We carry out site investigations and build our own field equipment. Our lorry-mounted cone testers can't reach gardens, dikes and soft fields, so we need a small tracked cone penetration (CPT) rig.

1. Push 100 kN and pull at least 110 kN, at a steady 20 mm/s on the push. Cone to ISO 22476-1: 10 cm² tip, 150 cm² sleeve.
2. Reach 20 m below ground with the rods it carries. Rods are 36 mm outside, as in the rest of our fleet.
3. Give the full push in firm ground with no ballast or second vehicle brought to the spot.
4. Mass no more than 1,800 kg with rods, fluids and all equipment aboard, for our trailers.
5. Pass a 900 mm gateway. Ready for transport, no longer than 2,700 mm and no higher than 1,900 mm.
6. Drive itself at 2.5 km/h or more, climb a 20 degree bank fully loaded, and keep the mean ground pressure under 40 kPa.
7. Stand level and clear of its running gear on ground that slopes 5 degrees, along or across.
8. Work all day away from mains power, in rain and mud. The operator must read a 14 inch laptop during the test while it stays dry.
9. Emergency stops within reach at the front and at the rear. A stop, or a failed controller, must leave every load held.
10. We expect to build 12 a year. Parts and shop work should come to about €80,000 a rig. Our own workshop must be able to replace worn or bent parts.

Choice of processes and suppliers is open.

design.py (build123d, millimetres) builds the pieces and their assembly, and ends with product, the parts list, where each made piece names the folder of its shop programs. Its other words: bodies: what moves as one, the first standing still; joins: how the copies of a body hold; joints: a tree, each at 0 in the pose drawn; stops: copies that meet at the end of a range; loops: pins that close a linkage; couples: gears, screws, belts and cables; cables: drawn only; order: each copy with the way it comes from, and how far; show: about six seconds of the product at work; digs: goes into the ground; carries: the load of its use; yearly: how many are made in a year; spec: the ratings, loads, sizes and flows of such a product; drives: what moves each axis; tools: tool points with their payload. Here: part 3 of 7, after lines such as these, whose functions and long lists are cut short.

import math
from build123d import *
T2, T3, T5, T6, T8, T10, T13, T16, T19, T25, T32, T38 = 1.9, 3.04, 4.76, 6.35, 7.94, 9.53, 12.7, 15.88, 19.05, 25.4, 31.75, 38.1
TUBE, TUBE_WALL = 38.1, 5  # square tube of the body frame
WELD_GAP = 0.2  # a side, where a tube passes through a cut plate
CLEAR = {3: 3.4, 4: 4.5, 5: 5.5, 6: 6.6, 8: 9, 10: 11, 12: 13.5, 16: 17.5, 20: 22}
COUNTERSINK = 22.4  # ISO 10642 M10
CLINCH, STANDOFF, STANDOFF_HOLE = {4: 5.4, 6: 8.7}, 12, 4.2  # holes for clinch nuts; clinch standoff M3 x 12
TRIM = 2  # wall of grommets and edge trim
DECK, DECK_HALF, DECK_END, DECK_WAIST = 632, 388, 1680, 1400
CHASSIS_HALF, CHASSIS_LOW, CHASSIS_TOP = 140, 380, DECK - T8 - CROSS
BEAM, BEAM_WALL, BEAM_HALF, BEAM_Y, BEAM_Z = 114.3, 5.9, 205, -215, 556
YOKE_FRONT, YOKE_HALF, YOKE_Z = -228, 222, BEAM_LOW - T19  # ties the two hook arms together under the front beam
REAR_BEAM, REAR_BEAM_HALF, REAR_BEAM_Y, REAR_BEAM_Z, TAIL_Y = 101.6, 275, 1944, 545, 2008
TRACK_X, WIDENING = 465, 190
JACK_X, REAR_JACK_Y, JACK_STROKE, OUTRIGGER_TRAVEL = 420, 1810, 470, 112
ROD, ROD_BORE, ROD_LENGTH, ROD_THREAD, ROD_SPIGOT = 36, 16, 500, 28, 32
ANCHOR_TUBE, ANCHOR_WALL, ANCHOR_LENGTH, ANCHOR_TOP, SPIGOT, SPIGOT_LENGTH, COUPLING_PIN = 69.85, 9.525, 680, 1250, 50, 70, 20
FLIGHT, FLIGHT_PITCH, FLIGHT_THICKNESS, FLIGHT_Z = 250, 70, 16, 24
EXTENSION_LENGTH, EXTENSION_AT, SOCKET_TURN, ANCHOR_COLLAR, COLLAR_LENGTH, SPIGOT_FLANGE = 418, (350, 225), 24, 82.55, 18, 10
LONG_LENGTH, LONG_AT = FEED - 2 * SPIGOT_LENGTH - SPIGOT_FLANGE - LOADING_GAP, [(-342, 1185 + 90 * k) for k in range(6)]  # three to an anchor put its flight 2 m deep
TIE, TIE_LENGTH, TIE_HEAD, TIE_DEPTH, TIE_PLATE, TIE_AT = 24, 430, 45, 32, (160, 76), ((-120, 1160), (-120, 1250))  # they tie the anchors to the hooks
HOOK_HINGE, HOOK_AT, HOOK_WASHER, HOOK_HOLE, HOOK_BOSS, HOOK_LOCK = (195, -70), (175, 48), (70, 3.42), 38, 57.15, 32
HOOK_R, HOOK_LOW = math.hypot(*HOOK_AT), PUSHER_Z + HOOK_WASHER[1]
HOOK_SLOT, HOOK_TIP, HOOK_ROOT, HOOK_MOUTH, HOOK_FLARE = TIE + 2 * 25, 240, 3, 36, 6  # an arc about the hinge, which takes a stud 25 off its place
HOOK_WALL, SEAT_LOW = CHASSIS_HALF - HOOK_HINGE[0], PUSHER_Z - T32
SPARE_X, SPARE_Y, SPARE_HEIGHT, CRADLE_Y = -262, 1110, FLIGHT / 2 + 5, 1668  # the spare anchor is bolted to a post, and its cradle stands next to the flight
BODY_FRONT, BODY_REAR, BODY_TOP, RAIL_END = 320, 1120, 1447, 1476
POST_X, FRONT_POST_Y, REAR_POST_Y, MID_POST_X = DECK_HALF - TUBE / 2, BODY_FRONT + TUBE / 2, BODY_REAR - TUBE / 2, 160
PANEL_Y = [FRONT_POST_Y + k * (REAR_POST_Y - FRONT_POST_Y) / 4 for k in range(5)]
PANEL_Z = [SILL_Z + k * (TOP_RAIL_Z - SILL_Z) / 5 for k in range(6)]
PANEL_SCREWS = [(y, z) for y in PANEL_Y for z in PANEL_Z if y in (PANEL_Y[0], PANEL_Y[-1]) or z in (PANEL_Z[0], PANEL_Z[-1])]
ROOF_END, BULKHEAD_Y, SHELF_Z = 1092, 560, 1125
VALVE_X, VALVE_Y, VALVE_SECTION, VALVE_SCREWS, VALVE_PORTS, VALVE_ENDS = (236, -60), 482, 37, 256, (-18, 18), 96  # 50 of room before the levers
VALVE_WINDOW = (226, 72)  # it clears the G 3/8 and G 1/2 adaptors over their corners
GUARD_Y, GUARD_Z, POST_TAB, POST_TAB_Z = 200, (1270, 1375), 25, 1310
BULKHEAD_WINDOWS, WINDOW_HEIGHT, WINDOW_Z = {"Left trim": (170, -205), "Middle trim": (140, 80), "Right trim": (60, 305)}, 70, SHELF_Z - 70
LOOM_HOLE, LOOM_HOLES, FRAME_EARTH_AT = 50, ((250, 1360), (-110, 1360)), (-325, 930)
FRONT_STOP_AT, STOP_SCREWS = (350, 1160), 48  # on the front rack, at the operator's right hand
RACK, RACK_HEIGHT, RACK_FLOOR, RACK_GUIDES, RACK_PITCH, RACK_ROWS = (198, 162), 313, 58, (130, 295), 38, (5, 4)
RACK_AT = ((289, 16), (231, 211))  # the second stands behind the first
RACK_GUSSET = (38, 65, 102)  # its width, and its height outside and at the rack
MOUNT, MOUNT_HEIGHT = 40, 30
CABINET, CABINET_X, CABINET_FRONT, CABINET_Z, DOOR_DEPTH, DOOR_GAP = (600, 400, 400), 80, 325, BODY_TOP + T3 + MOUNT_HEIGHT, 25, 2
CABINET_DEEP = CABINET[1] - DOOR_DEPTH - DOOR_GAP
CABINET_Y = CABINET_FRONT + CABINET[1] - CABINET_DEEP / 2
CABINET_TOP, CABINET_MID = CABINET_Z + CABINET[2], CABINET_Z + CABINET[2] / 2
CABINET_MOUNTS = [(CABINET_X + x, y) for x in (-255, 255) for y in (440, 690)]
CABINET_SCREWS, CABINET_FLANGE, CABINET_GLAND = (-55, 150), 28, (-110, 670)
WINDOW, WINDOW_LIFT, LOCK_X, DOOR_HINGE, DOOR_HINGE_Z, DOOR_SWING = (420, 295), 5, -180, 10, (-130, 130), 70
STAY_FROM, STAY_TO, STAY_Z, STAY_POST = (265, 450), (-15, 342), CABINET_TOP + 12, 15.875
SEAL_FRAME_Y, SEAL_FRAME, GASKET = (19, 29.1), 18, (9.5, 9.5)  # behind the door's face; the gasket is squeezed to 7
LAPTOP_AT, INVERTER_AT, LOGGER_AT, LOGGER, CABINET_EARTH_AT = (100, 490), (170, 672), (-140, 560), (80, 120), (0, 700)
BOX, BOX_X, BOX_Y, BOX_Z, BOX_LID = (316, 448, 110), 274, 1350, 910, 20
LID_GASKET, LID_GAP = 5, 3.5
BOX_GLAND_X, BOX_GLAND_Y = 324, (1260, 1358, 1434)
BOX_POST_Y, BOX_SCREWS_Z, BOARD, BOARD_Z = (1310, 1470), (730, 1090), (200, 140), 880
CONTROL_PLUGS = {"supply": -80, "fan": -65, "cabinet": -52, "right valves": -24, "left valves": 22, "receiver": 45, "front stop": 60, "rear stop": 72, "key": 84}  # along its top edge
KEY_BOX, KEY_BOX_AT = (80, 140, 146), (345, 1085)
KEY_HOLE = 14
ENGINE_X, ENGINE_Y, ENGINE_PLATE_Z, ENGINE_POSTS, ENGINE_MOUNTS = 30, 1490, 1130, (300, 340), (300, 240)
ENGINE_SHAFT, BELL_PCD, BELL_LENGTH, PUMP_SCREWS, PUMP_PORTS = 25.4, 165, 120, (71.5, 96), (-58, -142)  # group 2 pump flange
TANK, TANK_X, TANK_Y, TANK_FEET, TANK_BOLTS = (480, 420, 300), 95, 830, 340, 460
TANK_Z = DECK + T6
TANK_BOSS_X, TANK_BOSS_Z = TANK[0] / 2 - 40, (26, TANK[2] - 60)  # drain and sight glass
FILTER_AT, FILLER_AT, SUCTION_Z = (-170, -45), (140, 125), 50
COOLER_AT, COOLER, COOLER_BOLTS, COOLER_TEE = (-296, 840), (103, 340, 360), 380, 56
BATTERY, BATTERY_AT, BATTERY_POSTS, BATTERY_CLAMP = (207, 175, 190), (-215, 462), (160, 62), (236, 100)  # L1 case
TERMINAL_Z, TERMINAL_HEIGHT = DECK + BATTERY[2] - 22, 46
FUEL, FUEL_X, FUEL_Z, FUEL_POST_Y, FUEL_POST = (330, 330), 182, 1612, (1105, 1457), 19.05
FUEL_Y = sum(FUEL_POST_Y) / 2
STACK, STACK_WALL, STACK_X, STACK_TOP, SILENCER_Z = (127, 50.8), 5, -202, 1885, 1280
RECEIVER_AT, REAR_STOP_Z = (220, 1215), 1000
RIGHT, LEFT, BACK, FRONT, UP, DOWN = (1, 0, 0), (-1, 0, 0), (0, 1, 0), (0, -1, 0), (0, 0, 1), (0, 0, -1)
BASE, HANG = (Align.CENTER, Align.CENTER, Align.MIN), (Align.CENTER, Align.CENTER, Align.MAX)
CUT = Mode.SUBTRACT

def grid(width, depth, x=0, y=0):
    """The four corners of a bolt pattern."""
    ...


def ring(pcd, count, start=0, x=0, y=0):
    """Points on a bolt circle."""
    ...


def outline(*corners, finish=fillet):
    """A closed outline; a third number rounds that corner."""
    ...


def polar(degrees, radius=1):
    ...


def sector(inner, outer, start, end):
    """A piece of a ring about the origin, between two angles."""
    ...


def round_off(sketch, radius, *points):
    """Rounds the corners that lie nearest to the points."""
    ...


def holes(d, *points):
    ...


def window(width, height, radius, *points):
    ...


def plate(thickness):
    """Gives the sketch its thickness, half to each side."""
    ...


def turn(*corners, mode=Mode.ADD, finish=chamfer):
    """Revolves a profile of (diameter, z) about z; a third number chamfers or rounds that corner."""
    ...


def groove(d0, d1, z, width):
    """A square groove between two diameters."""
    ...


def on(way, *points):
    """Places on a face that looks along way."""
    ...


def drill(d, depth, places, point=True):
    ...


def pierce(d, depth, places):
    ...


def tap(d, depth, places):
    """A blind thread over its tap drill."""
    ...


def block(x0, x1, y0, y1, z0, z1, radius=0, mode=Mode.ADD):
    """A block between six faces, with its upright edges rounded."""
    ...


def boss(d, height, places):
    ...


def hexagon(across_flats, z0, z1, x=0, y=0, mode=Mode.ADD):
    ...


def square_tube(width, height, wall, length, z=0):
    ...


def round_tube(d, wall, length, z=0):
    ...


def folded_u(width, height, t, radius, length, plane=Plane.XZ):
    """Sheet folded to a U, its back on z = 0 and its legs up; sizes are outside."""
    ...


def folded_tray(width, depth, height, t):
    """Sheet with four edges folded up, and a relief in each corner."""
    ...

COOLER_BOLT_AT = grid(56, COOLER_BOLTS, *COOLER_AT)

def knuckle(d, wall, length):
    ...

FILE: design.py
def anchor_tube(length):
    """Its top is z = 0, with the hole for the coupling pin."""
    with BuildPart() as tube:
        round_tube(ANCHOR_TUBE, ANCHOR_WALL, length, -length)
        pierce(COUPLING_PIN + 0.5, ANCHOR_TUBE, on(BACK, (0, ANCHOR_TUBE / 2, -SPIGOT_LENGTH / 2)))
    return tube.part


def make_anchor_tube():
    return anchor_tube(ANCHOR_LENGTH)


def extension(length):
    with BuildPart() as tube:
        add(anchor_tube(length))
        pierce(8, 12, on(LEFT, (-ANCHOR_TUBE / 2, 0, 20 - length)))  # drain
    return tube.part


def make_extension_tube():
    """The driver: it takes the last long extension down to the ground, and is then taken off."""
    return extension(EXTENSION_LENGTH)


def make_long_extension():
    return extension(LONG_LENGTH)


def make_anchor_point():
    with BuildPart() as point:
        turn((0, -50), (8, -50), (ANCHOR_TUBE, -6), (ANCHOR_TUBE, 0), (50.5, 0), (50.5, 12, 1), (0, 12))
    return point.part


def make_flight():
    with BuildPart() as flight:
        with BuildLine():
            path = Helix(FLIGHT_PITCH, 0.97 * FLIGHT_PITCH, FLIGHT / 2)
        with BuildSketch(Plane.XZ):
            with Locations((ANCHOR_TUBE / 2 + 0.2, 0)):
                Rectangle((FLIGHT - ANCHOR_TUBE) / 2 - 0.2, FLIGHT_THICKNESS, align=(Align.MIN, Align.CENTER))
        sweep(path=path, is_frenet=True)
    return flight.part


def make_extension_spigot():
    with BuildPart() as spigot:
        turn((0, -SPIGOT_LENGTH), (SPIGOT, -SPIGOT_LENGTH, 3), (SPIGOT, 0), (ANCHOR_TUBE, 0, 1), (ANCHOR_TUBE, SPIGOT_FLANGE), (50.5, SPIGOT_FLANGE), (50.5, 25, 1), (0, 25))
        pierce(COUPLING_PIN + 0.5, SPIGOT, on(BACK, (0, SPIGOT / 2, -SPIGOT_LENGTH / 2)))
    return spigot.part


def make_tie_spigot():
    """It is bolted into the top of a set anchor, and its stud stands up through the hook."""
    with BuildPart() as spigot:
        turn((0, -SPIGOT_LENGTH), (SPIGOT, -SPIGOT_LENGTH, 3), (SPIGOT, 0), (62, 0), (62, TIE_HEAD, 2), (0, TIE_HEAD))
        tap(TIE, TIE_DEPTH + 2, [(0, 0, TIE_HEAD)])
        pierce(COUPLING_PIN + 0.5, SPIGOT, on(BACK, (0, SPIGOT / 2, -SPIGOT_LENGTH / 2)))
    return spigot.part


def make_tie_stud():
    with BuildPart() as stud:
        turn((0, 0), (TIE, 0, 1.5), (TIE, -TIE_LENGTH, 1.5), (0, -TIE_LENGTH))
    return stud.part


def make_tie_plate():
    """It lies across the hook's two jaws, under the nut."""
    with BuildPart() as bridge:
        with BuildSketch():
            RectangleRounded(*TIE_PLATE, 10)
            holes(TIE + 1, (0, 0))
        extrude(amount=T25)
    return bridge.part


def make_anchor_collar():
    with BuildPart() as collar:
        round_tube(ANCHOR_COLLAR, (ANCHOR_COLLAR - ANCHOR_TUBE) / 2 - WELD_GAP, COLLAR_LENGTH)
    return collar.part


def make_tube_socket():
    with BuildPart() as socket:
        round_tube(ANCHOR_TUBE, ANCHOR_WALL, SPIGOT_LENGTH + 2)
        pierce(COUPLING_PIN + 0.5, ANCHOR_TUBE, on(BACK, (0, ANCHOR_TUBE / 2, SPIGOT_LENGTH / 2 + 2)))
        pierce(8, 12, on(LEFT, (-ANCHOR_TUBE / 2, 0, 12)))  # drain
    return socket.part


def make_cradle():
    with BuildPart() as cradle:
        with BuildSketch():
            add(outline((-55, 0), (55, 0), (55, SPARE_HEIGHT + 50, 8), (-55, SPARE_HEIGHT + 50, 8)))
            with Locations((0, SPARE_HEIGHT + 50)):
                SlotCenterToCenter(99, ANCHOR_TUBE + 1, rotation=90, mode=CUT)
        plate(T6)
    return cradle.part


def make_anchor_post():
    """The spare anchor's coupling bolt goes down through its tube into it."""
    height = SPARE_HEIGHT - ANCHOR_TUBE / 2
    with BuildPart() as post:
        boss(T38, height, [(0, 0, 0)])
        tap(COUPLING_PIN, 35, [(0, 0, height)])
    return post.part


def make_hook_plate():
    """Its heel meets the chassis when it holds the anchor, and its cheek when it is swung forward; the plunger has a hole for each."""
    wall, inner, outer, flare = HOOK_WALL, HOOK_R - HOOK_SLOT / 2, HOOK_R + HOOK_SLOT / 2, HOOK_MOUTH - HOOK_FLARE
    with BuildPart() as hook:
        with BuildSketch() as shape:
            add(outline((-50, -50, 48), (10, -50, 20), (30, wall, 20), (125, wall, 10), (145, -40, 20), (HOOK_TIP + 20, -40), polar(HOOK_MOUTH, HOOK_TIP + 40)[:2],
                        (*polar(HOOK_MOUTH, inner - 25)[:2], 20), (0, 52, 30), (wall, 42, 4), (wall, 22, 4), (-50, 8, 10)))
            Circle(HOOK_TIP, mode=Mode.INTERSECT)
            add(sector(inner, outer, HOOK_ROOT, flare), mode=CUT)
            add(outline(*[polar(a, r)[:2] for a, r in ((flare, inner), (flare, outer), (HOOK_MOUTH + 1, outer + 12), (HOOK_MOUTH + 1, inner - 12))]), mode=CUT)
            round_off(shape, 15, (HOOK_TIP, -40), polar(HOOK_ROOT, inner), polar(HOOK_ROOT, outer))
            round_off(shape, 4, polar(HOOK_MOUTH, HOOK_TIP), polar(HOOK_MOUTH, outer + 10), polar(HOOK_MOUTH, inner - 10))
            holes(HOOK_HOLE, (0, 0))
            holes(12.3, (HOOK_LOCK, -HOOK_LOCK), (HOOK_LOCK, HOOK_LOCK))
        plate(T19)
    return hook.part


def make_hook_web():
    """It runs from the knuckle into both jaws, and stands back from the plates' edges for the welds."""
    inner, outer, tip, end = HOOK_R - HOOK_SLOT / 2 - 4, HOOK_R + HOOK_SLOT / 2 + 4, HOOK_TIP - 4, HOOK_MOUTH - HOOK_FLARE
    with BuildPart() as web:
        with BuildSketch() as shape:
            add(outline((HOOK_BOSS / 2, -10), (150, -36, 30), (HOOK_TIP + 20, -36), polar(end, HOOK_TIP + 40)[:2], (*polar(end, inner - 22)[:2], 5), (115, 10, 15), (HOOK_BOSS / 2, 10)))
            Circle(tip, mode=Mode.INTERSECT)
            add(sector(inner, outer, HOOK_ROOT - 1.5, HOOK_MOUTH), mode=CUT)
            round_off(shape, 15, (tip, -36), polar(HOOK_ROOT, inner), polar(HOOK_ROOT, outer))
        extrude(amount=T38)
    return web.part


def make_hook_knuckle():
    return knuckle(HOOK_BOSS, 9.525, T38)


def make_hook_washer():
    """The hook bears down on it with the anchor's pull."""
    with BuildPart() as washer:
        with BuildSketch():
            Circle(HOOK_WASHER[0] / 2)
            holes(HOOK_HOLE + 0.2, (0, 0))
        extrude(amount=HOOK_WASHER[1])
    return washer.part


def make_hook_yoke():
    """Its ears lie along the outside of the chassis and hold the upper ends of the hook pins."""
    (x, y), rear, side = HOOK_HINGE, BEAM_Y + BEAM / 2, CHASSIS_HALF + WELD_GAP
    half = [(YOKE_HALF, YOKE_FRONT, 10), (YOKE_HALF, rear + 10, 10), (x + 58, y - 58, 14), (x + 58, y - 15, 20), (x + 40, y + 40, 30), (side, y + 60), (side, rear)]
    with BuildPart() as yoke:
        with BuildSketch():
            add(outline(*half, *[(-c[0], *c[1:]) for c in half[::-1]]))
            holes(HOOK_HOLE, (x, y), (-x, y))
            holes(20, *[(s * (x + HOOK_LOCK), y - HOOK_LOCK) for s in (1, -1)])
        plate(T19)
    return yoke.part


# ================================================================ Body
POST_LENGTH = BODY_TOP - TUBE - DECK
SIDE_RAIL_Y = BODY_FRONT + TUBE
INSIDE_HALF = DECK_HALF - TUBE
VALVE_SCREW_AT = [(x + s * VALVE_SCREWS / 2, VALVE_Y) for x in VALVE_X for s in (-1, 1)]
RACK_RODS = [((i - (RACK_ROWS[0] - 1) / 2) * RACK_PITCH, (j - (RACK_ROWS[1] - 1) / 2) * RACK_PITCH - 1) for i in range(RACK_ROWS[0]) for j in range(RACK_ROWS[1])]
STOP_FACE = RACK_AT[0][1] - RACK[1] / 2 - T6


def frame_tube(length, screws=()):
    """A length of the body's tube, tapped in the wall that looks along x."""
    with BuildPart() as tube:
        square_tube(TUBE, TUBE, TUBE_WALL, length)
        if screws:
            pierce(5, TUBE_WALL, on(RIGHT, *[(TUBE / 2, 0, z) for z in screws]))
    return tube.part


def make_front_post():
    return frame_tube(BODY_TOP - DECK, [z - DECK for z in PANEL_Z])


def make_rear_post():
    return frame_tube(POST_LENGTH, [z - DECK for z in PANEL_Z[:-1]])


def make_mid_post():
    return frame_tube(POST_LENGTH)


def make_top_rail():
    return frame_tube(RAIL_END - SIDE_RAIL_Y, [y - SIDE_RAIL_Y for y in PANEL_Y[1:]])


def make_sill():
    return frame_tube(BODY_REAR - TUBE - SIDE_RAIL_Y, [y - SIDE_RAIL_Y for y in PANEL_Y[1:-1]])


def make_cross_rail():
    return frame_tube(2 * INSIDE_HALF)


def make_box_post():
    return frame_tube(BOX_SCREWS_Z[1] + 25 - DECK, [z - DECK for z in BOX_SCREWS_Z])


def make_engine_post():
    return frame_tube(ENGINE_PLATE_Z - DECK)


def make_roof():
    with BuildPart() as roof:
        with BuildSketch():
            add(outline((-DECK_HALF, BODY_FRONT, 4), (DECK_HALF, BODY_FRONT, 4), (DECK_HALF, ROOF_END), (-DECK_HALF, ROOF_END)))
            holes(CLEAR[8], *CABINET_MOUNTS)
            holes(50, CABINET_GLAND)
        plate(T3)
    return roof.part


def make_bulkhead():
    with BuildPart() as wall:
        with BuildSketch():
            add(outline((-INSIDE_HALF, DECK), (INSIDE_HALF, DECK), (INSIDE_HALF, BODY_TOP), (-INSIDE_HALF, BODY_TOP)))
            for width, x in BULKHEAD_WINDOWS.values():
                window(width, WINDOW_HEIGHT, 20, (x, WINDOW_Z))
            holes(LOOM_HOLE, *LOOM_HOLES)
            holes(6, FRAME_EARTH_AT)
            holes(5, *[(RECEIVER_AT[0] + s * 62, RECEIVER_AT[1]) for s in (1, -1)])
        plate(T6)
    return wall.part


def make_valve_shelf():
    with BuildPart() as shelf:
        with BuildSketch():
            add(outline((-280, SIDE_RAIL_Y), (DECK_HALF - 2, SIDE_RAIL_Y), (DECK_HALF - 2, BULKHEAD_Y), (-280, BULKHEAD_Y)))
            window(*VALVE_WINDOW, 8, *[(x, VALVE_Y) for x in VALVE_X])
            holes(8, *VALVE_SCREW_AT)
        plate(T10)
    return shelf.part


def make_hose_guard():
    low, high = GUARD_Z
    with BuildPart() as guard:
        with BuildSketch():
            add(outline((GUARD_Y, low, 4), (SIDE_RAIL_Y - 10, low), (SIDE_RAIL_Y - 10, high - 20), (GUARD_Y + 30, high - 20, 4), (GUARD_Y + 30, high), (GUARD_Y, high)))
            window(80, 24, 5, (GUARD_Y + 72, low + 24), (GUARD_Y + 72, low + 61))
        plate(T8)
    return guard.part


def make_post_tab():
    with BuildPart() as tab:
        with BuildSketch():
            add(outline((0, -POST_TAB / 2), (0, POST_TAB / 2), (-POST_TAB, POST_TAB / 2, 4), (-POST_TAB, -POST_TAB / 2, 4)))
        plate(T6)
    return tab.part


def make_stop_bracket():
    x, z = FRONT_STOP_AT
    with BuildPart() as bracket:
        with BuildSketch():
            add(outline((x - 28, DECK + RACK_HEIGHT - 80, 6), (x + 28, DECK + RACK_HEIGHT - 80, 6), (x + 28, z + 36, 6), (x - 28, z + 36, 6)))
            holes(4, *[(x, z + s * STOP_SCREWS / 2) for s in (1, -1)])
        plate(T6)
    return bracket.part


def make_hose_rail():
    with BuildPart() as rail:
        with BuildSketch():
            add(outline((-110, 55, 6), (-12, 55, 6), (-12, 0, 4), (30, 0, 4), (30, 105, 4), (-12, 105, 4), (-12, 87, 6), (-110, 87, 6)))
        plate(T6)
    return rail.part


def side_panel(vents):
    with BuildPart() as panel:
        with BuildSketch():
            add(outline((BODY_FRONT, DECK + 3, 3), (BODY_REAR, DECK + 3, 3), (BODY_REAR, BODY_TOP + T3, 3), (BODY_FRONT, BODY_TOP + T3, 3)))
            holes(CLEAR[5], *PANEL_SCREWS)
            if vents:  # in front of the oil cooler
                with Locations((COOLER_AT[1], DECK + 208)):
                    with GridLocations(160, 16, 2, 20):
                        SlotOverall(150, 11, mode=CUT)
        plate(T2)
    return panel.part


def make_side_panel():
    return side_panel(False)


def make_vent_panel():
    return side_panel(True)


def make_rack_wall():
    with BuildPart() as wall:
        folded_u(*RACK, T3, T3, RACK_HEIGHT)
    return wall.part


def make_rack_floor():
    """The rods stand in it ready threaded on the cone's cable, whose loops hang through the slots and come out with them."""
    x, y = RACK[0] / 2 - T3, RACK[1] / 2
    with BuildPart() as shelf:
        with BuildSketch():
            add(outline((-x, T3 - y, 4), (x, T3 - y, 4), (x, y), (-x, y)))
            with Locations((0, -1)):
                with GridLocations(RACK_PITCH, 0, RACK_ROWS[0], 1):
                    SlotCenterToCenter((RACK_ROWS[1] - 1) * RACK_PITCH, ROD_BORE, rotation=90, mode=CUT)
        plate(T5)
    return shelf.part


def make_rack_gusset():
    """It braces the front rack's inner corner; the stop button's lead passes under it."""
    width, low, high = RACK_GUSSET
    with BuildPart() as gusset:
        with BuildSketch():
            add(outline((0, 0), (0, high), (-width, low, 6), (-width, 0)))
            with Locations((-14, 0)):
                SlotOverall(30, 14, rotation=90, mode=CUT)
        plate(T6)
    return gusset.part


def make_rack_guide():
    """A bar across the open side."""
    with BuildPart() as bar:
        with BuildSketch():
            Rectangle(RACK[0] - 2 * T3, 30)
        plate(T5)
    return bar.part


# ================================================================ Cabinet and control box
CABINET_IN = CABINET[0] - 2 * T2

PAN_DEEP, PAN_Y = CABINET_DEEP - T2, CABINET_Y - CABINET_DEEP / 2
CABINET_SCREW_AT = [(CABINET_Y + y, CABINET_MID + s * (CABINET[2] / 2 - 18)) for y in CABINET_SCREWS for s in (1, -1)]
LOGGER_POSTS = grid(LOGGER[0] - 10, LOGGER[1] - 10)
LOGGER_POST_AT = [(LOGGER_AT[0] + x, LOGGER_AT[1] + y) for x, y in LOGGER_POSTS]
INVERTER_SCREWS = [(INVERTER_AT[0] + s * 100, INVERTER_AT[1]) for s in (1, -1)]
BOARD_POSTS = [*grid(BOARD[0] - 10, BOARD[1] - 10), (0, BOARD[1] / 2 - 5), (0, 5 - BOARD[1] / 2)]
LOCK_Z = CABINET_MID
BOX_LID_SCREWS, LID_SCREW_DROP = (-100, 100), 8
KEY_BOX_SCREWS = [(KEY_BOX_AT[0], KEY_BOX_AT[1] + s * 30) for s in (1, -1)]


def make_cabinet_wrap():
    """Back and sides in one. The back is z = 0, the sides point to the door."""
    back = CABINET_FRONT + CABINET[1]
    with BuildPart() as wrap:
        folded_u(CABINET[0], CABINET_DEEP, T2, T2, CABINET[2])
        pierce(CLEAR[4], CABINET[0], on(RIGHT, *[(CABINET[0] / 2, z - CABINET_MID, back - y) for y, z in CABINET_SCREW_AT]))
    return wrap.part


def cabinet_pan(*cut_outs):
    """Its three flanges lie on the sides and the back; the front edge is y = 0."""
    with BuildPart() as pan:
        folded_tray(CABINET_IN, 2 * PAN_DEEP, CABINET_FLANGE, T2)
        split(bisect_by=Plane.XZ, keep=Keep.BOTTOM)
        pierce(CLINCH[4], CABINET_IN, on(RIGHT, *[(CABINET_IN / 2, CABINET_Y + y - PAN_Y, 18) for y in CABINET_SCREWS]))
        for d, points in cut_outs:
            pierce(d, T2, [(x - CABINET_X, y - PAN_Y, T2) for x, y in points])
    return pan.part


def make_cabinet_floor():
    return cabinet_pan((CLEAR[8], CABINET_MOUNTS), (32.4, [CABINET_GLAND]), (STANDOFF_HOLE, LOGGER_POST_AT), (CLINCH[4], INVERTER_SCREWS), (CLINCH[6], [CABINET_EARTH_AT]))


def make_cabinet_top():
    return cabinet_pan()


def make_roof_seal():
    """A bead of sealant over the seam between the cabinet's top and its walls."""
    x, y, band = CABINET[0] / 2 - 0.4, CABINET_DEEP - 0.4, 8
    with BuildPart() as bead:
        with BuildSketch():
            add(outline((x, 0), (x, y, 4), (-x, y, 4), (-x, 0), (band - x, 0), (band - x, y - band), (x - band, y - band), (x - band, 0)))
        extrude(amount=1)
    return bead.part


def make_door():
    """Its face is z = 0 and its edges point to the cabinet; y runs down."""
    with BuildPart() as door:
        folded_tray(CABINET[0], CABINET[2], DOOR_DEPTH, T2)
        block(-WINDOW[0] / 2, WINDOW[0] / 2, -WINDOW[1] / 2 - WINDOW_LIFT, WINDOW[1] / 2 - WINDOW_LIFT, 0, T2, 2, CUT)
        pierce(19.2, T2, [(LOCK_X - CABINET_X, 0, T2)])
        pierce(CLINCH[4], T2, [(STAY_TO[0] - CABINET_X + s * 18, 22 - CABINET[2] / 2, T2) for s in (1, -1)])
    return door.part


def make_pane():
    with BuildPart() as pane:
        with BuildSketch():
            RectangleRounded(WINDOW[0] + 24, WINDOW[1] + 24, 6)
        extrude(amount=4)
    return pane.part


def make_seal_frame():
    """One is welded into the door and carries the gasket; the other, in the cabinet's mouth, presses it and takes the lock's tongue."""
    x, y, notch = CABINET_IN / 2, CABINET[2] / 2 - T2 - WELD_GAP, T2 + WELD_GAP
    side = [(x - notch, -y, 3), (x - notch, CABINET_FLANGE - y), (x, CABINET_FLANGE - y), (x, y - CABINET_FLANGE), (x - notch, y - CABINET_FLANGE), (x - notch, y, 3)]
    with BuildPart() as frame:
        with BuildSketch():
            add(outline(*side, *[(-c[0], -c[1], *c[2:]) for c in side]))
            window(2 * (x - SEAL_FRAME), 2 * (y - SEAL_FRAME), 6, (0, 0))
        plate(T3)
    return frame.part


def foam_ring(width, depth, band, height):
    with BuildPart() as gasket:
        with BuildSketch():
            Rectangle(width, depth)
            window(width - 2 * band, depth - 2 * band, 4, (0, 0))
        extrude(amount=height)
    return gasket.part


def make_door_gasket():
    return foam_ring(CABINET[0] - 12, CABINET[2] - 12, *GASKET)


def make_lid_gasket():  # the box's edge squeezes it from 5 to 3.5
    return foam_ring(BOX[0] - 1, BOX[1] - 1, 10, LID_GASKET)


def make_hinge_pin_half():
    with BuildPart() as half:
        turn((0, -20), (DOOR_HINGE, -20, 3), (DOOR_HINGE, 0), (5.5, 0), (5.5, 14, 0.8), (0, 14))
        block(-DOOR_HINGE / 2, -2, 0, 9, -17, -1)  # welding face
    return half.part


def make_hinge_cap_half():
    with BuildPart() as half:
        turn((5.7, 0), (DOOR_HINGE, 0), (DOOR_HINGE, 20, 3), (0, 20), (0, 15), (5.7, 15))
        block(-DOOR_HINGE / 2, -3, -9, 0, 1, 17)  # welding face
    return half.part


def make_lock_case():
    with BuildPart() as case:
        with BuildSketch():  # escutcheon
            SlotOverall(50, 28, rotation=90)
            holes(10.1, (0, 0))
        extrude(amount=4)
        chamfer(case.faces().sort_by(Axis.Z)[-1].outer_wire().edges(), 1.5)
        round_tube(19, 4.45, 32, -32)
    return case.part


def make_lock_handle():
    with BuildPart() as handle:
        turn((0, -35), (10, -35), (10, 4.2), (18, 4.2), (18, 22), (0, 22))
        block(-5, 5, -24, 24, 14, 30, 4)
        tap(5, 10, on(DOWN, (0, 0, -35)))
        for s in (1, -1):
            block(-6, 6, *sorted((s * 4, s * 6)), -35, -32.2, mode=CUT)
    return handle.part


def make_lock_tongue():
    with BuildPart() as tongue:
        with BuildSketch():
            add(outline((-32, -9, 5), (10, -9, 8), (10, 9, 8), (-32, 9, 5)))
            with BuildSketch(mode=CUT):
                Circle(5.05)
                Rectangle(12, 8.1, mode=Mode.INTERSECT)
        extrude(amount=2.8)
        for s in (1, -1):  # ramps, which draw the door onto its gasket
            extrude(Plane.YZ.offset(-32) * outline((s * 3, 2.8), (s * 9, 2.8), (s * 9, 0.6)), 20, dir=RIGHT, mode=CUT)
    return tongue.part


def make_stay_bracket():
    """Its upright leg lies on the door's face, y = 0; the top is z = 0."""
    with BuildPart() as bracket:
        section = outline((-T3, -46), (0, -46), (0, -T3, T3), (26, -T3), (26, 0), (-T3, 0, 2 * T3))
        extrude(Plane.YZ * section, 30, both=True)
        pierce(6.2, T3, [(0, STAY_TO[1] - CABINET_FRONT, 0)])
        pierce(CLEAR[4], T3, on(FRONT, *[(s * 18, -T3, CABINET_TOP - 22 - STAY_Z) for s in (1, -1)]))
    return bracket.part


def make_stay_shoe():
    with BuildPart() as shoe:
        with BuildSketch():
            RectangleRounded(60, 24, 2)
            holes(7, (-20, 0), (20, 0))
        plate(T3)
    return shoe.part


def make_stay_post():
    with BuildPart() as post:
        boss(STAY_POST, STAY_Z - CABINET_TOP, [(0, 0, 0)])
        pierce(6, STAY_Z - CABINET_TOP, [(0, 0, STAY_Z - CABINET_TOP)])
    return post.part


def make_stay_tube():
    with BuildPart() as tube:
        boss(16, 9.8, [(0, 0, 0.1)])
        block(0, 16, -5, 5, 0.1, 9.9)
        boss(15, 226, on(RIGHT, (14, 0, 8)))
        boss(20, 42, on(RIGHT, (14, 0, 8), (198, 0, 8)))  # end sleeves
        pierce(8.1, 222, on(RIGHT, (240, 0, 8)))
        pierce(8.1, 10, [(0, 0, 10)])
    return tube.part


def make_stay_rod():
    with BuildPart() as rod:
        boss(16, 9.8, [(0, 0, 0.1)])
        block(-16, 0, -5, 5, 0.1, 9.9)
        boss(8, 262, on(LEFT, (-14, 0, 8)))
        pierce(8.1, 10, [(0, 0, 10)])
    return rod.part


def make_laptop():
    with BuildPart() as laptop:
        block(-170, 170, -120, 120, 0, 28, 12)
        block(-145, 145, -20, 90, 27, 28, 3, CUT)
        block(-45, 45, -100, -40, 27, 28, 3, CUT)
        with BuildSketch(Plane((0, 108, 26), x_dir=RIGHT, z_dir=(0, -math.cos(math.radians(8)), math.sin(math.radians(8))))):
            RectangleRounded(340, 235, 12, align=(Align.CENTER, Align.MIN))
        extrude(amount=-12)
    return laptop.part


def make_inverter():
    with BuildPart() as inverter:
        block(-88, 88, -40, 40, 0, 70, 5)
        block(-108, 108, -25, 25, 0, 2, 4)
        for k in range(-3, 4):
            block(-88, 88, 10 * k - 2, 10 * k + 2, 65, 70, mode=CUT)
        pierce(CLEAR[4], 2, [(x - INVERTER_AT[0], 0, 2) for x, _ in INVERTER_SCREWS])
    return inverter.part


def circuit_board(size, posts):
    with BuildPart() as board:
        with BuildSketch():
            Rectangle(*size)
            holes(3.2, *posts)
        extrude(amount=1.6)
    return board.part


def make_logger_board():
    return circuit_board(LOGGER, LOGGER_POSTS)


def make_control_board():
    with BuildPart() as board:
        add(circuit_board(BOARD, BOARD_POSTS))
        for name, x in CONTROL_PLUGS.items():  # the plugs' locating pegs
            pegs = [(-10.5, 63.35), (10.5, 63.35)] if "valves" in name else [(-2.35, 65.32), (2.35, 65.32)] if name == "receiver" else [(0, 61.35 if x < 0 else 65.32)]
            pierce(3, 1.6, [(x + dx, y, 1.6) for dx, y in pegs])
    return board.part


def make_control_box():
    """Back and sides in one. The back is z = 0; x runs to the machine's rear and y up."""
    width, height, depth = BOX
    with BuildPart() as box:
        folded_u(width, depth, T2, T2, height - 2 * T2)
        pierce(CLEAR[5], T2, [(y - BOX_Y, z - BOX_Z, T2) for y in BOX_POST_Y for z in BOX_SCREWS_Z])
        pierce(STANDOFF_HOLE, T2, [(x, y + BOARD_Z - BOX_Z, T2) for x, y in BOARD_POSTS])
        pierce(CLEAR[5], T2, on(RIGHT, *[(width / 2, z - BOX_Z, x - BOX_X) for x, z in KEY_BOX_SCREWS]))
        pierce(KEY_HOLE, T2, on(RIGHT, (width / 2, KEY_BOX_AT[1] - BOX_Z, KEY_BOX_AT[0] - BOX_X)))
    return box.part


def box_end(glands):
    """It closes the control box, and is welded tight along its three edges; y runs from the back to the lid."""
    half, depth = BOX[0] / 2, BOX[2]
    with BuildPart() as end:
        with BuildSketch():
            add(outline((-half, 0, 2 * T2), (half, 0, 2 * T2), (half, depth), (-half, depth)))
            holes(CLINCH[4], *[(x, depth - LID_SCREW_DROP) for x in BOX_LID_SCREWS])
            if glands:
                holes(32.4, *[(y - BOX_Y, BOX_GLAND_X - BOX_X) for y in BOX_GLAND_Y])
        plate(T2)
    return end.part


def make_box_top():
    return box_end(True)


def make_box_bottom():
    return box_end(False)


def make_control_lid():
    width, height = BOX[0] + 2 * T2 + 0.4, BOX[1] + 2 * T2 + 0.4
    with BuildPart() as lid:
        folded_tray(width, height, BOX_LID, T2)
        pierce(CLEAR[4], height, on(BACK, *[(x, height / 2, T2 + LID_GAP + LID_SCREW_DROP) for x in BOX_LID_SCREWS]))
    return lid.part


def make_key_box():
    """Engine start box; it is screwed from y = 0."""
    x, y, z = KEY_BOX
    with BuildPart() as box:
        block(-x / 2, x / 2 - 16, 0, 4, -z / 2 + 10, z / 2 - 30)
        block(-x / 2, x / 2 + 4, 4, y, -z / 2, z / 2, 3)
        tap(5, 10, on(FRONT, *[(0, 0, height - KEY_BOX_AT[1]) for _, height in KEY_BOX_SCREWS]))
        pierce(20, 20, on(FRONT, (0, 0, 0)))
    return box.part


def make_key_switch():
    with BuildPart() as switch:
        turn((0, 0), (32, 0), (32, 4, 1.5), (14, 4), (14, 7), (0, 7))
    return switch.part


def make_stop_station():
    with BuildPart() as station:
        block(-34, 34, -34, 34, 0, 54, 6)
        pierce(CLEAR[4], 54, [(s * STOP_SCREWS / 2, 0, 54) for s in (1, -1)])
        pierce(9, 48, [(s * STOP_SCREWS / 2, 0, 54) for s in (1, -1)])
    return station.part


def make_stop_button():
    with BuildPart() as button:
        turn((0, 0), (28, 0), (28, 16), (38, 16), (38, 28, 4), (0, 28))
    return button.part


def make_receiver():
    with BuildPart() as receiver:
        block(-52, 52, -60, 60, 0, 55, 8)
        block(-70, 70, -20, 20, 0, 4, 5)
        boss(10, 70, on(BACK, (30, 60, 30)))
        pierce(CLEAR[5], 4, [(s * 62, 0, 4) for s in (1, -1)])
    return receiver.part


# ================================================================ Power pack
ENGINE_MOUNT_AT = grid(*ENGINE_MOUNTS, ENGINE_X, ENGINE_Y)
FUEL_SCREW_AT = grid(FUEL[0] + 22, FUEL[1] - 120, FUEL_X, FUEL_Y)
FUEL_POST_AT = [(s * POST_X, y) for s in (1, -1) for y in FUEL_POST_Y]
TANK_TOP = TANK_Z + TANK[2]
TERMINAL_AT = [(BATTERY_AT[0] + s * BATTERY_POSTS[0] / 2, BATTERY_AT[1] + BATTERY_POSTS[1]) for s in (1, -1)]  # plus and minus
STACK_Y, STACK_Z = REAR_BEAM_Y + STACK[1] / 2 - 18, REAR_BEAM_Z + REAR_BEAM / 2
SILENCER_SCREWS = (SILENCER_Z - 110, SILENCER_Z + 110)


def make_engine_plate():
    with BuildPart() as table:
        with BuildSketch():
            RectangleRounded(ENGINE_POSTS[0] + 56, ENGINE_POSTS[1] + 56, 12)
            holes(215, (0, 0))
            holes(CLEAR[8], *grid(*ENGINE_MOUNTS))
            holes(12, *grid(*ENGINE_POSTS))  # vents
        plate(T10)
    return table.part


def make_engine():
    """V-twin with its shaft down; the mounting face is z = 0 and the cylinders point to the rear."""
    with BuildPart() as engine:
        block(-172, 172, -142, 142, 0, 12, 20)
        block(-112, 112, -150, 130, 12, 90, 50)
        block(-135, 135, -185, 110, 90, 190, 50)
        for angle in (45, 135):
            way = Vector(math.cos(math.radians(angle)), math.sin(math.radians(angle)))
            with Locations(Plane((0, 20, 135), x_dir=UP, z_dir=way).location):
                Box(84, 96, 205, align=BASE)
                with Locations(*[(0, 0, 135 + 12 * k) for k in range(6)]):
                    Box(106, 130, 4)
                with Locations((0, 0, 205)):
                    Box(100, 104, 40, align=BASE)
        boss(70, 110, [(-150, -120, 80)])  # starter motor
        boss(ENGINE_SHAFT, 70, on(DOWN, (0, 0, 0)))
        boss(35, 22, on(DOWN, (0, 0, 0)))
        block(ENGINE_SHAFT / 2 - 3, ENGINE_SHAFT / 2 + 3, -3.175, 3.175, -66, -22)  # key, 1/4 inch
        pierce(CLEAR[8], 12, [(x, y, 12) for x, y in grid(*ENGINE_MOUNTS)])
        tap(8, 18, on(DOWN, *[(x, y, 0) for x, y in ring(BELL_PCD, 4)]))
    return engine.part


def make_engine_cowl():
    with BuildPart() as cowl:
        block(-205, 205, -205, 205, 0, 80, 70)
        fillet(cowl.edges().group_by(Axis.Z)[-1], 25)
    return cowl.part


def make_fan_screen():
    with BuildPart() as screen:
        turn((0, 0), (270, 0), (270, 42, 14), (0, 42))
        for d in range(60, 240, 30):
            groove(d, d + 14, 38, 4)
    return screen.part


def make_oil_filter():
    with BuildPart() as can:
        turn((0, 0), (84, 0), (84, 12), (76, 12), (76, 85, 8), (0, 85))
    return can.part


def make_bell_housing():
    with BuildPart() as bell:
        turn((110, 0), (190, 0, 1), (190, -12, 1), (126, -12), (126, 16 - BELL_LENGTH), (142, 16 - BELL_LENGTH), (142, -BELL_LENGTH, 1), (36.5, -BELL_LENGTH),
             (36.5, 16 - BELL_LENGTH), (110, 16 - BELL_LENGTH))
        pierce(CLEAR[8], 12, [(x, y, 0) for x, y in ring(BELL_PCD, 4)])
        pierce(8, 16, on(DOWN, *[(x, y, -BELL_LENGTH) for x, y in grid(*PUMP_SCREWS)]))
    return bell.part


def make_coupling():
    with BuildPart() as coupling:
        turn((ENGINE_SHAFT, -22), (55, -22, 1), (55, -55), (66, -55), (66, -80), (55, -80), (55, -102, 1), (18, -102), (18, -70), (ENGINE_SHAFT, -70))
        block(0, ENGINE_SHAFT / 2 + 3.2, -3.2, 3.2, -70, -22, mode=CUT)
        block(0, 11.2, -2.02, 2.02, -102, -70, mode=CUT)
    return coupling.part


def make_pump():
    with BuildPart() as pump:
        block(-45, 45, -57, 57, -18, 0, 10)
        for z in (-18, -102):
            block(-42, 42, -36, 36, z - 80, z, 16)
        block(-36, 36, -32, 32, -102, -98, 14)
        turn((0, 0), (36.4, 0), (36.4, 5, 0.5), (22, 5), (22, 18), (18, 18), (18, 42, 1), (0, 42))
        block(6, 11, -2, 2, 20, 40)
        pierce(CLEAR[8], 18, [(x, y, 0) for x, y in grid(*PUMP_SCREWS)])
        drill(24, 14, on(BACK, (0, 36, PUMP_PORTS[1])))
        drill(15, 14, on(FRONT, *[(0, -36, z) for z in PUMP_PORTS]))
    return pump.part


def make_silencer():
    """Its straps lie on y = 0."""
    with BuildPart() as silencer:
        with Locations((0, -75, 0)):
            Cylinder(55, 360)
        fillet(silencer.edges().filter_by(GeomType.CIRCLE), 14)
        boss(35, 360, [(0, -75, 180)])
        pierce(32, 350, [(0, -75, 540)])
        for z in SILENCER_SCREWS:
            block(-20, 20, -24, 0, z - SILENCER_Z - 15, z - SILENCER_Z + 15)
        tap(8, 16, on(BACK, *[(0, 0, z - SILENCER_Z) for z in SILENCER_SCREWS]))
    return silencer.part


def make_stack_guard():
    half, depth, t = STACK[0] / 2, STACK[1], STACK_WALL
    with BuildPart() as guard:
        with BuildSketch():
            add(outline((-half, 0), (half, 0), (half, depth), (half - t, depth), (half - t, t), (t - half, t), (t - half, depth), (-half, depth)))
        extrude(amount=STACK_TOP - STACK_Z)
        pierce(CLEAR[8], t, on(FRONT, *[(0, 0, z - STACK_Z) for z in SILENCER_SCREWS]))
        pierce(4, t, on(FRONT, *[(0, 0, REAR_STOP_Z + s * STOP_SCREWS / 2 - STACK_Z) for s in (1, -1)]))
    return guard.part


def make_tank_shell():
    with BuildPart() as shell:
        folded_u(TANK[1], TANK[2], T3, 2 * T3, TANK[0], Plane.YZ)
        pierce(25, T3, on(BACK, (ENGINE_X - TANK_X, TANK[1] / 2, SUCTION_Z)))
        pierce(22, T3, on(BACK, *[(TANK_BOSS_X, TANK[1] / 2, z) for z in TANK_BOSS_Z]))
    return shell.part


def make_tank_end():
    y = TANK[1] / 2
    with BuildPart() as end:
        with BuildSketch():
            add(outline((-y, 0, 6), (y, 0, 6), (y, TANK[2]), (-y, TANK[2])))
        plate(T3)
    return end.part


def make_tank_lid():
    with BuildPart() as lid:
        with BuildSketch():
            RectangleRounded(TANK[0] + 16, TANK[1] + 10, 5)
            holes(66, FILTER_AT)
            holes(8, *ring(90, 2, 0, *FILTER_AT))
            holes(50, FILLER_AT)
            holes(5, *ring(72, 3, 0, *FILLER_AT))
        plate(T10)
    return lid.part


def make_tank_foot():
    with BuildPart() as foot:
        with BuildSketch():
            RectangleRounded(50, TANK_BOLTS + 30, 8)
            holes(CLEAR[8], (0, TANK_BOLTS / 2), (0, -TANK_BOLTS / 2))
        plate(T6)
    return foot.part


def make_suction_stub():
    with BuildPart() as stub:
        round_tube(31.75, 3, 40)
    return stub.part


def make_sight_glass():
    with BuildPart() as glass:
        turn((0, -10), (20, -10, 1), (20, 0), (0, 0))
        hexagon(27, 0, 9)
    return glass.part


def make_drain_plug():
    with BuildPart() as plug:
        turn((0, -10), (20, -10, 1), (20, 0), (27, 0), (27, 4, 1), (0, 4))
        hexagon(10, -4, 4, mode=CUT)
    return plug.part


def make_return_filter():
    with BuildPart() as unit:
        turn((0, -170), (65, -170, 6), (65, 0), (70, 0), (70, 55), (60, 55), (60, 70, 3), (0, 70))
        with BuildSketch():
            SlotOverall(110, 30)
        extrude(amount=10)
        boss(34, 22, on(BACK, (0, 30, 30)))
        pierce(CLEAR[8], 10, [(x, y, 10) for x, y in ring(90, 2)])
    return unit.part


def make_filler():
    with BuildPart() as filler:
        turn((0, -80), (49, -80, 3), (49, 0), (84, 0), (84, 2), (46, 2), (46, 20), (60, 20), (60, 58, 6), (0, 58))
        pierce(CLEAR[5], 2, [(x, y, 2) for x, y in ring(72, 3)])
    return filler.part


def make_oil_cooler():
    depth, width, height = COOLER
    with BuildPart() as cooler:
        block(-depth / 2, depth / 2 - 40, -width / 2, width / 2, 4, height, 3)
        block(-40, 40, -COOLER_BOLTS / 2 - 14, COOLER_BOLTS / 2 + 14, 0, 4, 5)
        boss(290, 40, on(RIGHT, (depth / 2 - 40, 0, height / 2)))
        for k in range(14):
            block(-depth / 2, 6 - depth / 2, 20 - width / 2, width / 2 - 20, 42 + 21 * k, 52 + 21 * k, mode=CUT)
        boss(28, 16, [(-20, 130, height)])
        boss(28, COOLER_TEE, [(-20, -130, height)])  # the inlet is a tee, for the returns of both valve banks
        boss(26, 30, on(RIGHT, (-20, -130, height + COOLER_TEE / 2)))
        pierce(CLEAR[8], 4, [(x - COOLER_AT[0], y - COOLER_AT[1], 4) for x, y in COOLER_BOLT_AT])
    return cooler.part


def make_valve_bank():
    """Inlet with relief and dump valves, five sections with a lever and a double solenoid each, and an end plate; the ports are underneath."""
    half = 2.5 * VALVE_SECTION
    with BuildPart() as bank:
        block(-VALVE_SCREWS / 2 - 13, VALVE_SCREWS / 2 + 13, -30, 30, 0, 10, 5)
        block(-half - 14, half + 14, -45, 40, 0, 56, 3)
        for k in range(-2, 3):
            x = k * VALVE_SECTION
            block(x - 18, x + 18, -55, 45, 0, 62, 2)
            boss(30, 30, on(BACK, (x, 45, 28)))
            block(x - 13, x + 13, -78, -55, 20, 66, 4)
            tap(8, 12, [(x, -66, 66)])
            pierce(15, 10, on(DOWN, *[(x, y, 0) for y in VALVE_PORTS]))
        pierce(CLEAR[8], 10, [(s * VALVE_SCREWS / 2, 0, 10) for s in (1, -1)])
    return bank.part


def make_valve_lever():
    with BuildPart() as lever:
        turn((0, -10), (8, -10, 0.6), (8, 0), (13, 0), (13, 12), (8, 12), (8, 72), (12, 72), (16, 120, 3), (0, 120))
    return lever.part


def make_battery():
    x, y, z = BATTERY
    with BuildPart() as battery:
        block(-x / 2, x / 2, -y / 2, y / 2, 0, T10, 6)  # the foot, with its hold-down ledges
        block(8 - x / 2, x / 2 - 8, -y / 2, y / 2, T10, z, 6)
        block(-x / 2, x / 2, y / 2 - 50, y / 2, z - 22, z, mode=CUT)
        boss(18, 19, [(s * BATTERY_POSTS[0] / 2, BATTERY_POSTS[1], z - 22) for s in (1, -1)])
    return battery.part


def battery_terminal(width, depth):
    """A post clamp with a body on top; z = 0 is the foot of the post."""
    with BuildPart() as terminal:
        round_tube(30, 6, 19)
        block(-width / 2, width / 2, -depth / 2, depth / 2, 19, TERMINAL_HEIGHT, 4)
    return terminal.part


def make_fuse_terminal():
    return battery_terminal(44, 30)


def make_isolator():
    with BuildPart() as isolator:
        add(battery_terminal(44, 34))
        boss(20, 14, on(FRONT, (0, -17, 35)))  # its knob
    return isolator.part


def make_battery_frame():
    with BuildPart() as frame:
        with BuildSketch():
            RectangleRounded(BATTERY_CLAMP[0] + 24, BATTERY[1] + 20, 8)
            window(BATTERY[0] + 0.6, BATTERY[1] + 0.6, 5, (0, 0))
            holes(8, *grid(*BATTERY_CLAMP))
        plate(T10)
    return frame.part


def make_battery_clamp():
    with BuildPart() as clamp:
        with BuildSketch():
            with Locations((-5, 0)):
                RectangleRounded(34, BATTERY_CLAMP[1] + 30, 5)
            holes(CLEAR[8], (0, BATTERY_CLAMP[1] / 2), (0, -BATTERY_CLAMP[1] / 2))
        plate(T3)
    return clamp.part


def make_fuel_post():
    length = FUEL_Z - T6 - BODY_TOP
    with BuildPart() as post:
        boss(FUEL_POST, length, [(0, 0, 0)])
        tap(8, 16, [(0, 0, length)])
    return post.part


def make_fuel_tray():
    with BuildPart() as tray:
        with BuildSketch():
            with Locations((0, FUEL_Y)):
                RectangleRounded(2 * POST_X + 26, FUEL_POST_Y[1] - FUEL_POST_Y[0] + 26, 10)
            window(FUEL[0] + 2, FUEL[1] + 2, 36, (FUEL_X, FUEL_Y))
            window(320, 290, 30, (-185, FUEL_Y))  # air to the engine
            holes(CLEAR[8], *FUEL_POST_AT)
            holes(6, *FUEL_SCREW_AT)
        plate(T6)
    return tray.part


def make_fuel_tank():
    """Two drawn shells, seam-welded at a flange whose underside is z = 0."""
    x, y = FUEL
    with BuildPart() as tank:
        with BuildSketch():
            RectangleRounded(x, y, 35)
        extrude(amount=-66, taper=6)
        with BuildSketch():
            RectangleRounded(x + 10, y + 10, 35)
        extrude(amount=55, taper=14)
        fillet(tank.edges().group_by(Axis.Z)[0], 20)
        fillet(tank.edges().group_by(Axis.Z)[-1], 12)
        block(-x / 2 - 19, x / 2 + 19, -y / 2 - 8, y / 2 + 8, 0, 3, 30)
        pierce(CLEAR[6], 3, [(px - FUEL_X, py - FUEL_Y, 3) for px, py in FUEL_SCREW_AT])
    return tank.part


def make_fuel_cap():
    with BuildPart() as cap:
        turn((0, 0), (62, 0), (62, 14, 4), (0, 14))
    return cap.part


# ================================================================ Standard parts
HEX = {3: 5.5, 6: 10, 8: 13, 10: 16, 12: 18, 16: 24, 20: 30}
KEY = {4: 3, 5: 4, 6: 5, 8: 6, 10: 8, 16: 14}


def shank(d, length):
    turn((0, 0), (d, 0), (d, -length, min(0.6, d / 8)), (0, -length))


def hex_bolt(d, length):
    with BuildPart() as bolt:
        hexagon(HEX[d], 0, {6: 4, 8: 5.3, 10: 6.4, 12: 7.5, 16: 10, 20: 12.5}[d])
        shank(d, length)
    return bolt.part


def cap_screw(d, length):
    head = {4: 7, 5: 8.5, 6: 10, 8: 13, 10: 16, 16: 24}[d]
    with BuildPart() as screw:
        turn((0, 0), (head, 0), (head, d, d / 10), (0, d))
        hexagon(KEY[d], 0.45 * d, d, mode=CUT)
        shank(d, length)
    return screw.part


def button_screw(d, length):
    head, height = {3: 5.7, 4: 7.6, 5: 9.5, 6: 10.5}[d], 0.55 * d
    with BuildPart() as screw:
        turn((0, 0), (head, 0), (head, 0.2 * height), (0.82 * head, 0.65 * height), (0.56 * head, height), (0, height))
        hexagon({3: 2, 4: 2.5, 5: 3, 6: 4}[d], 0.3 * height, height, mode=CUT)
        shank(d, length)
    return screw.part


def make_countersunk_screw():
    with BuildPart() as screw:
        turn((0, 0), (COUNTERSINK, 0), (10, -6.2), (10, -25, 1), (0, -25))
        hexagon(6, -4, 0, mode=CUT)
    return screw.part


def make_shoulder_screw():
    with BuildPart() as screw:
        turn((0, 15.5), (13, 15.5, 0.5), (13, 10), (8, 10), (8, 0), (6, 0), (6, -11, 0.6), (0, -11))
        hexagon(4, 12, 15.5, mode=CUT)
    return screw.part


def make_wing_screw():
    with BuildPart() as screw:
        shank(12, 18)
        turn((0, 0), (23, 0), (19.5, 14), (0, 14))
        for s in (1, -1):
            extrude(Plane.XZ * outline((s * 8, 2), (s * 34, 18, 7), (s * 26, 36, 7), (s * 7, 13)), 2.5, both=True)
    return screw.part


def nut(d, across_flats, height):
    with BuildPart() as part:
        hexagon(across_flats, 0, height)
        pierce(d, height, [(0, 0, height)])
    return part.part


def lock_nut(d):
    body, collar, height = {12: (10.8, 16.9, 14.4), 20: (18, 28.2, 24)}[d]
    with BuildPart() as part:
        hexagon(HEX[d], 0, body)
        boss(collar, height, [(0, 0, 0)])
        pierce(d, height, [(0, 0, height)])
    return part.part


def washer(bore, outside, thickness):
    with BuildPart() as part:
        round_tube(outside, (outside - bore) / 2, thickness)
    return part.part


def set_screw(d, length):
    with BuildPart() as screw:
        shank(d, length)
        hexagon(d / 2, -0.6 * d, 0, mode=CUT)
    return screw.part


def clinch_nut(d):
    body, height = {4: (7.9, 2), 6: (11, 4)}[d]
    with BuildPart() as part:
        turn((d, -0.9), (CLINCH[d], -0.9), (CLINCH[d], 0), (body, 0), (body, height), (d, height))
    return part.part


RING_TERMINAL_BARE_HOLE = 6.4  # hole in the palm
RING_TERMINAL_BARE_B = 10  # palm width
RING_TERMINAL_BARE_T = 1.7  # palm thickness
RING_TERMINAL_BARE_L = 23  # length overall
RING_TERMINAL_BARE_TUBE = 5.5  # tube diameter
RING_TERMINAL_BARE_INNER = 3.8  # tube bore
RING_TERMINAL_BARE_BARREL = 8  # tube length for the crimp


def make_ring_terminal_bare_lug():
    end = RING_TERMINAL_BARE_L - RING_TERMINAL_BARE_B / 2
    with BuildPart() as lug:
        with BuildSketch():
            Circle(RING_TERMINAL_BARE_B / 2)
            with Locations((RING_TERMINAL_BARE_B / 4, 0)):
                Rectangle(RING_TERMINAL_BARE_B / 2 + 0.2, RING_TERMINAL_BARE_B)
            Circle(RING_TERMINAL_BARE_HOLE / 2, mode=Mode.SUBTRACT)
        extrude(amount=RING_TERMINAL_BARE_T)
        with BuildSketch(Plane.YZ.offset(RING_TERMINAL_BARE_B / 2)):  # the flat palm opens into the tube
            with Locations((0, RING_TERMINAL_BARE_T / 2)):
                RectangleRounded(RING_TERMINAL_BARE_B, RING_TERMINAL_BARE_T, 0.2 * RING_TERMINAL_BARE_T)
        with BuildSketch(Plane.YZ.offset(end - RING_TERMINAL_BARE_BARREL)):
            with Locations((0, RING_TERMINAL_BARE_TUBE / 2)):
                RectangleRounded(RING_TERMINAL_BARE_TUBE, RING_TERMINAL_BARE_TUBE, RING_TERMINAL_BARE_TUBE / 2 - 0.02)  # as good as round
        loft()
        with BuildSketch(Plane.YZ.offset(end - RING_TERMINAL_BARE_BARREL)):
            with Locations((0, RING_TERMINAL_BARE_TUBE / 2)):
                Circle(RING_TERMINAL_BARE_TUBE / 2)
        extrude(amount=RING_TERMINAL_BARE_BARREL)
        with BuildSketch(Plane.YZ.offset(end)):
            with Locations((0, RING_TERMINAL_BARE_TUBE / 2)):
                Circle(RING_TERMINAL_BARE_INNER / 2)
        extrude(amount=-RING_TERMINAL_BARE_BARREL, mode=Mode.SUBTRACT)
        with Locations((end - RING_TERMINAL_BARE_BARREL + 1.3, 0, RING_TERMINAL_BARE_TUBE)):
            Cylinder(0.8, RING_TERMINAL_BARE_TUBE, mode=Mode.SUBTRACT)  # to see that the wire is home
    return lug.part


def edge_trim(width, height, radius, t, flange=2 * TRIM):
    """A rubber channel round an opening in a plate that lies about z = 0; a round one is a grommet."""
    def shape(grow):
        r = radius + grow
        return Circle(r) if width == 2 * radius else RectangleRounded(width + 2 * grow, height + 2 * grow, r)

    with BuildPart() as trim:
        with BuildSketch():
            shape(0)
        plate(t)
        with BuildSketch(Plane.XY.offset(t / 2), Plane.XY.offset(-t / 2 - TRIM)):
            shape(flange)
        extrude(amount=TRIM)
        with BuildSketch():
            shape(-TRIM)
        extrude(amount=t + TRIM, both=True, mode=CUT)
    return trim.part


def make_plunger_case():
    with BuildPart() as case:
        turn((12.1, -18), (20, -18, 1), (20, 0), (12.1, 0))
        hexagon(22, 0, 14)
        pierce(12.1, 14, [(0, 0, 14)])
    return case.part


def make_plunger_pin():
    with BuildPart() as pin:
        turn((0, -30), (12, -30, 1), (12, 14), (22, 14), (22, 26), (33, 28), (33, 38, 3), (0, 38))
    return pin.part


def spring_pin(d, length):
    with BuildPart() as pin:
        round_tube(d, d / 5, length, -length / 2)
    return pin.part


def ball(d):
    with BuildPart() as part:
        Sphere(d / 2)
    return part.part


def make_rubber_mount():
    with BuildPart() as mount:
        turn((0, 0), (MOUNT, 0), (MOUNT, 2), (MOUNT - 4, 8), (MOUNT - 4, MOUNT_HEIGHT - 8), (MOUNT, MOUNT_HEIGHT - 2), (MOUNT, MOUNT_HEIGHT), (0, MOUNT_HEIGHT))
        pierce(8, 11, on(UP, (0, 0, MOUNT_HEIGHT)) + on(DOWN, (0, 0, 0)))
    return mount.part


def make_cable_gland():
    with BuildPart() as part:
        turn((22, -11), (32, -11, 1), (32, 0), (34, 0), (34, 27, 4), (22, 27))
        hexagon(36, 0, 6)
        pierce(22, 6, [(0, 0, 6)])
    return part.part


# ================================================================ Placing
# A frame is an origin on the floor and the directions of its x and y; a left one is the mirror of the right.
HOME = ((0, 0), (1, 0), (0, 1))
SIDES = [((0, 0), (s, 0), (0, 1)) for s in (1, -1)]
TRACKS = [((s * TRACK_X, 0), (s, 0), (0, 1)) for s in (1, -1)]
HOOKS = [((s * HOOK_HINGE[0], HOOK_HINGE[1]), (s, 0), (0, 1)) for s in (1, -1)]
JACKS = [((JACK_X, BEAM_Y), (1, 0), (0, 1)), ((-JACK_X, BEAM_Y), (-1, 0), (0, 1)), ((0, REAR_JACK_Y), (0, -1), (1, 0))]
RACKS = [(RACK_AT[0], (1, 0), (0, 1)), (RACK_AT[1], (0, -1), (1, 0))]


def way(frame, v):
    _, (ax, ay), (bx, by) = frame
    x, y, z = Vector(v)
    return Vector(x * ax + y * bx, x * ay + y * by, z)


def spot(frame, v):
    return Vector(frame[0]) + way(frame, v)
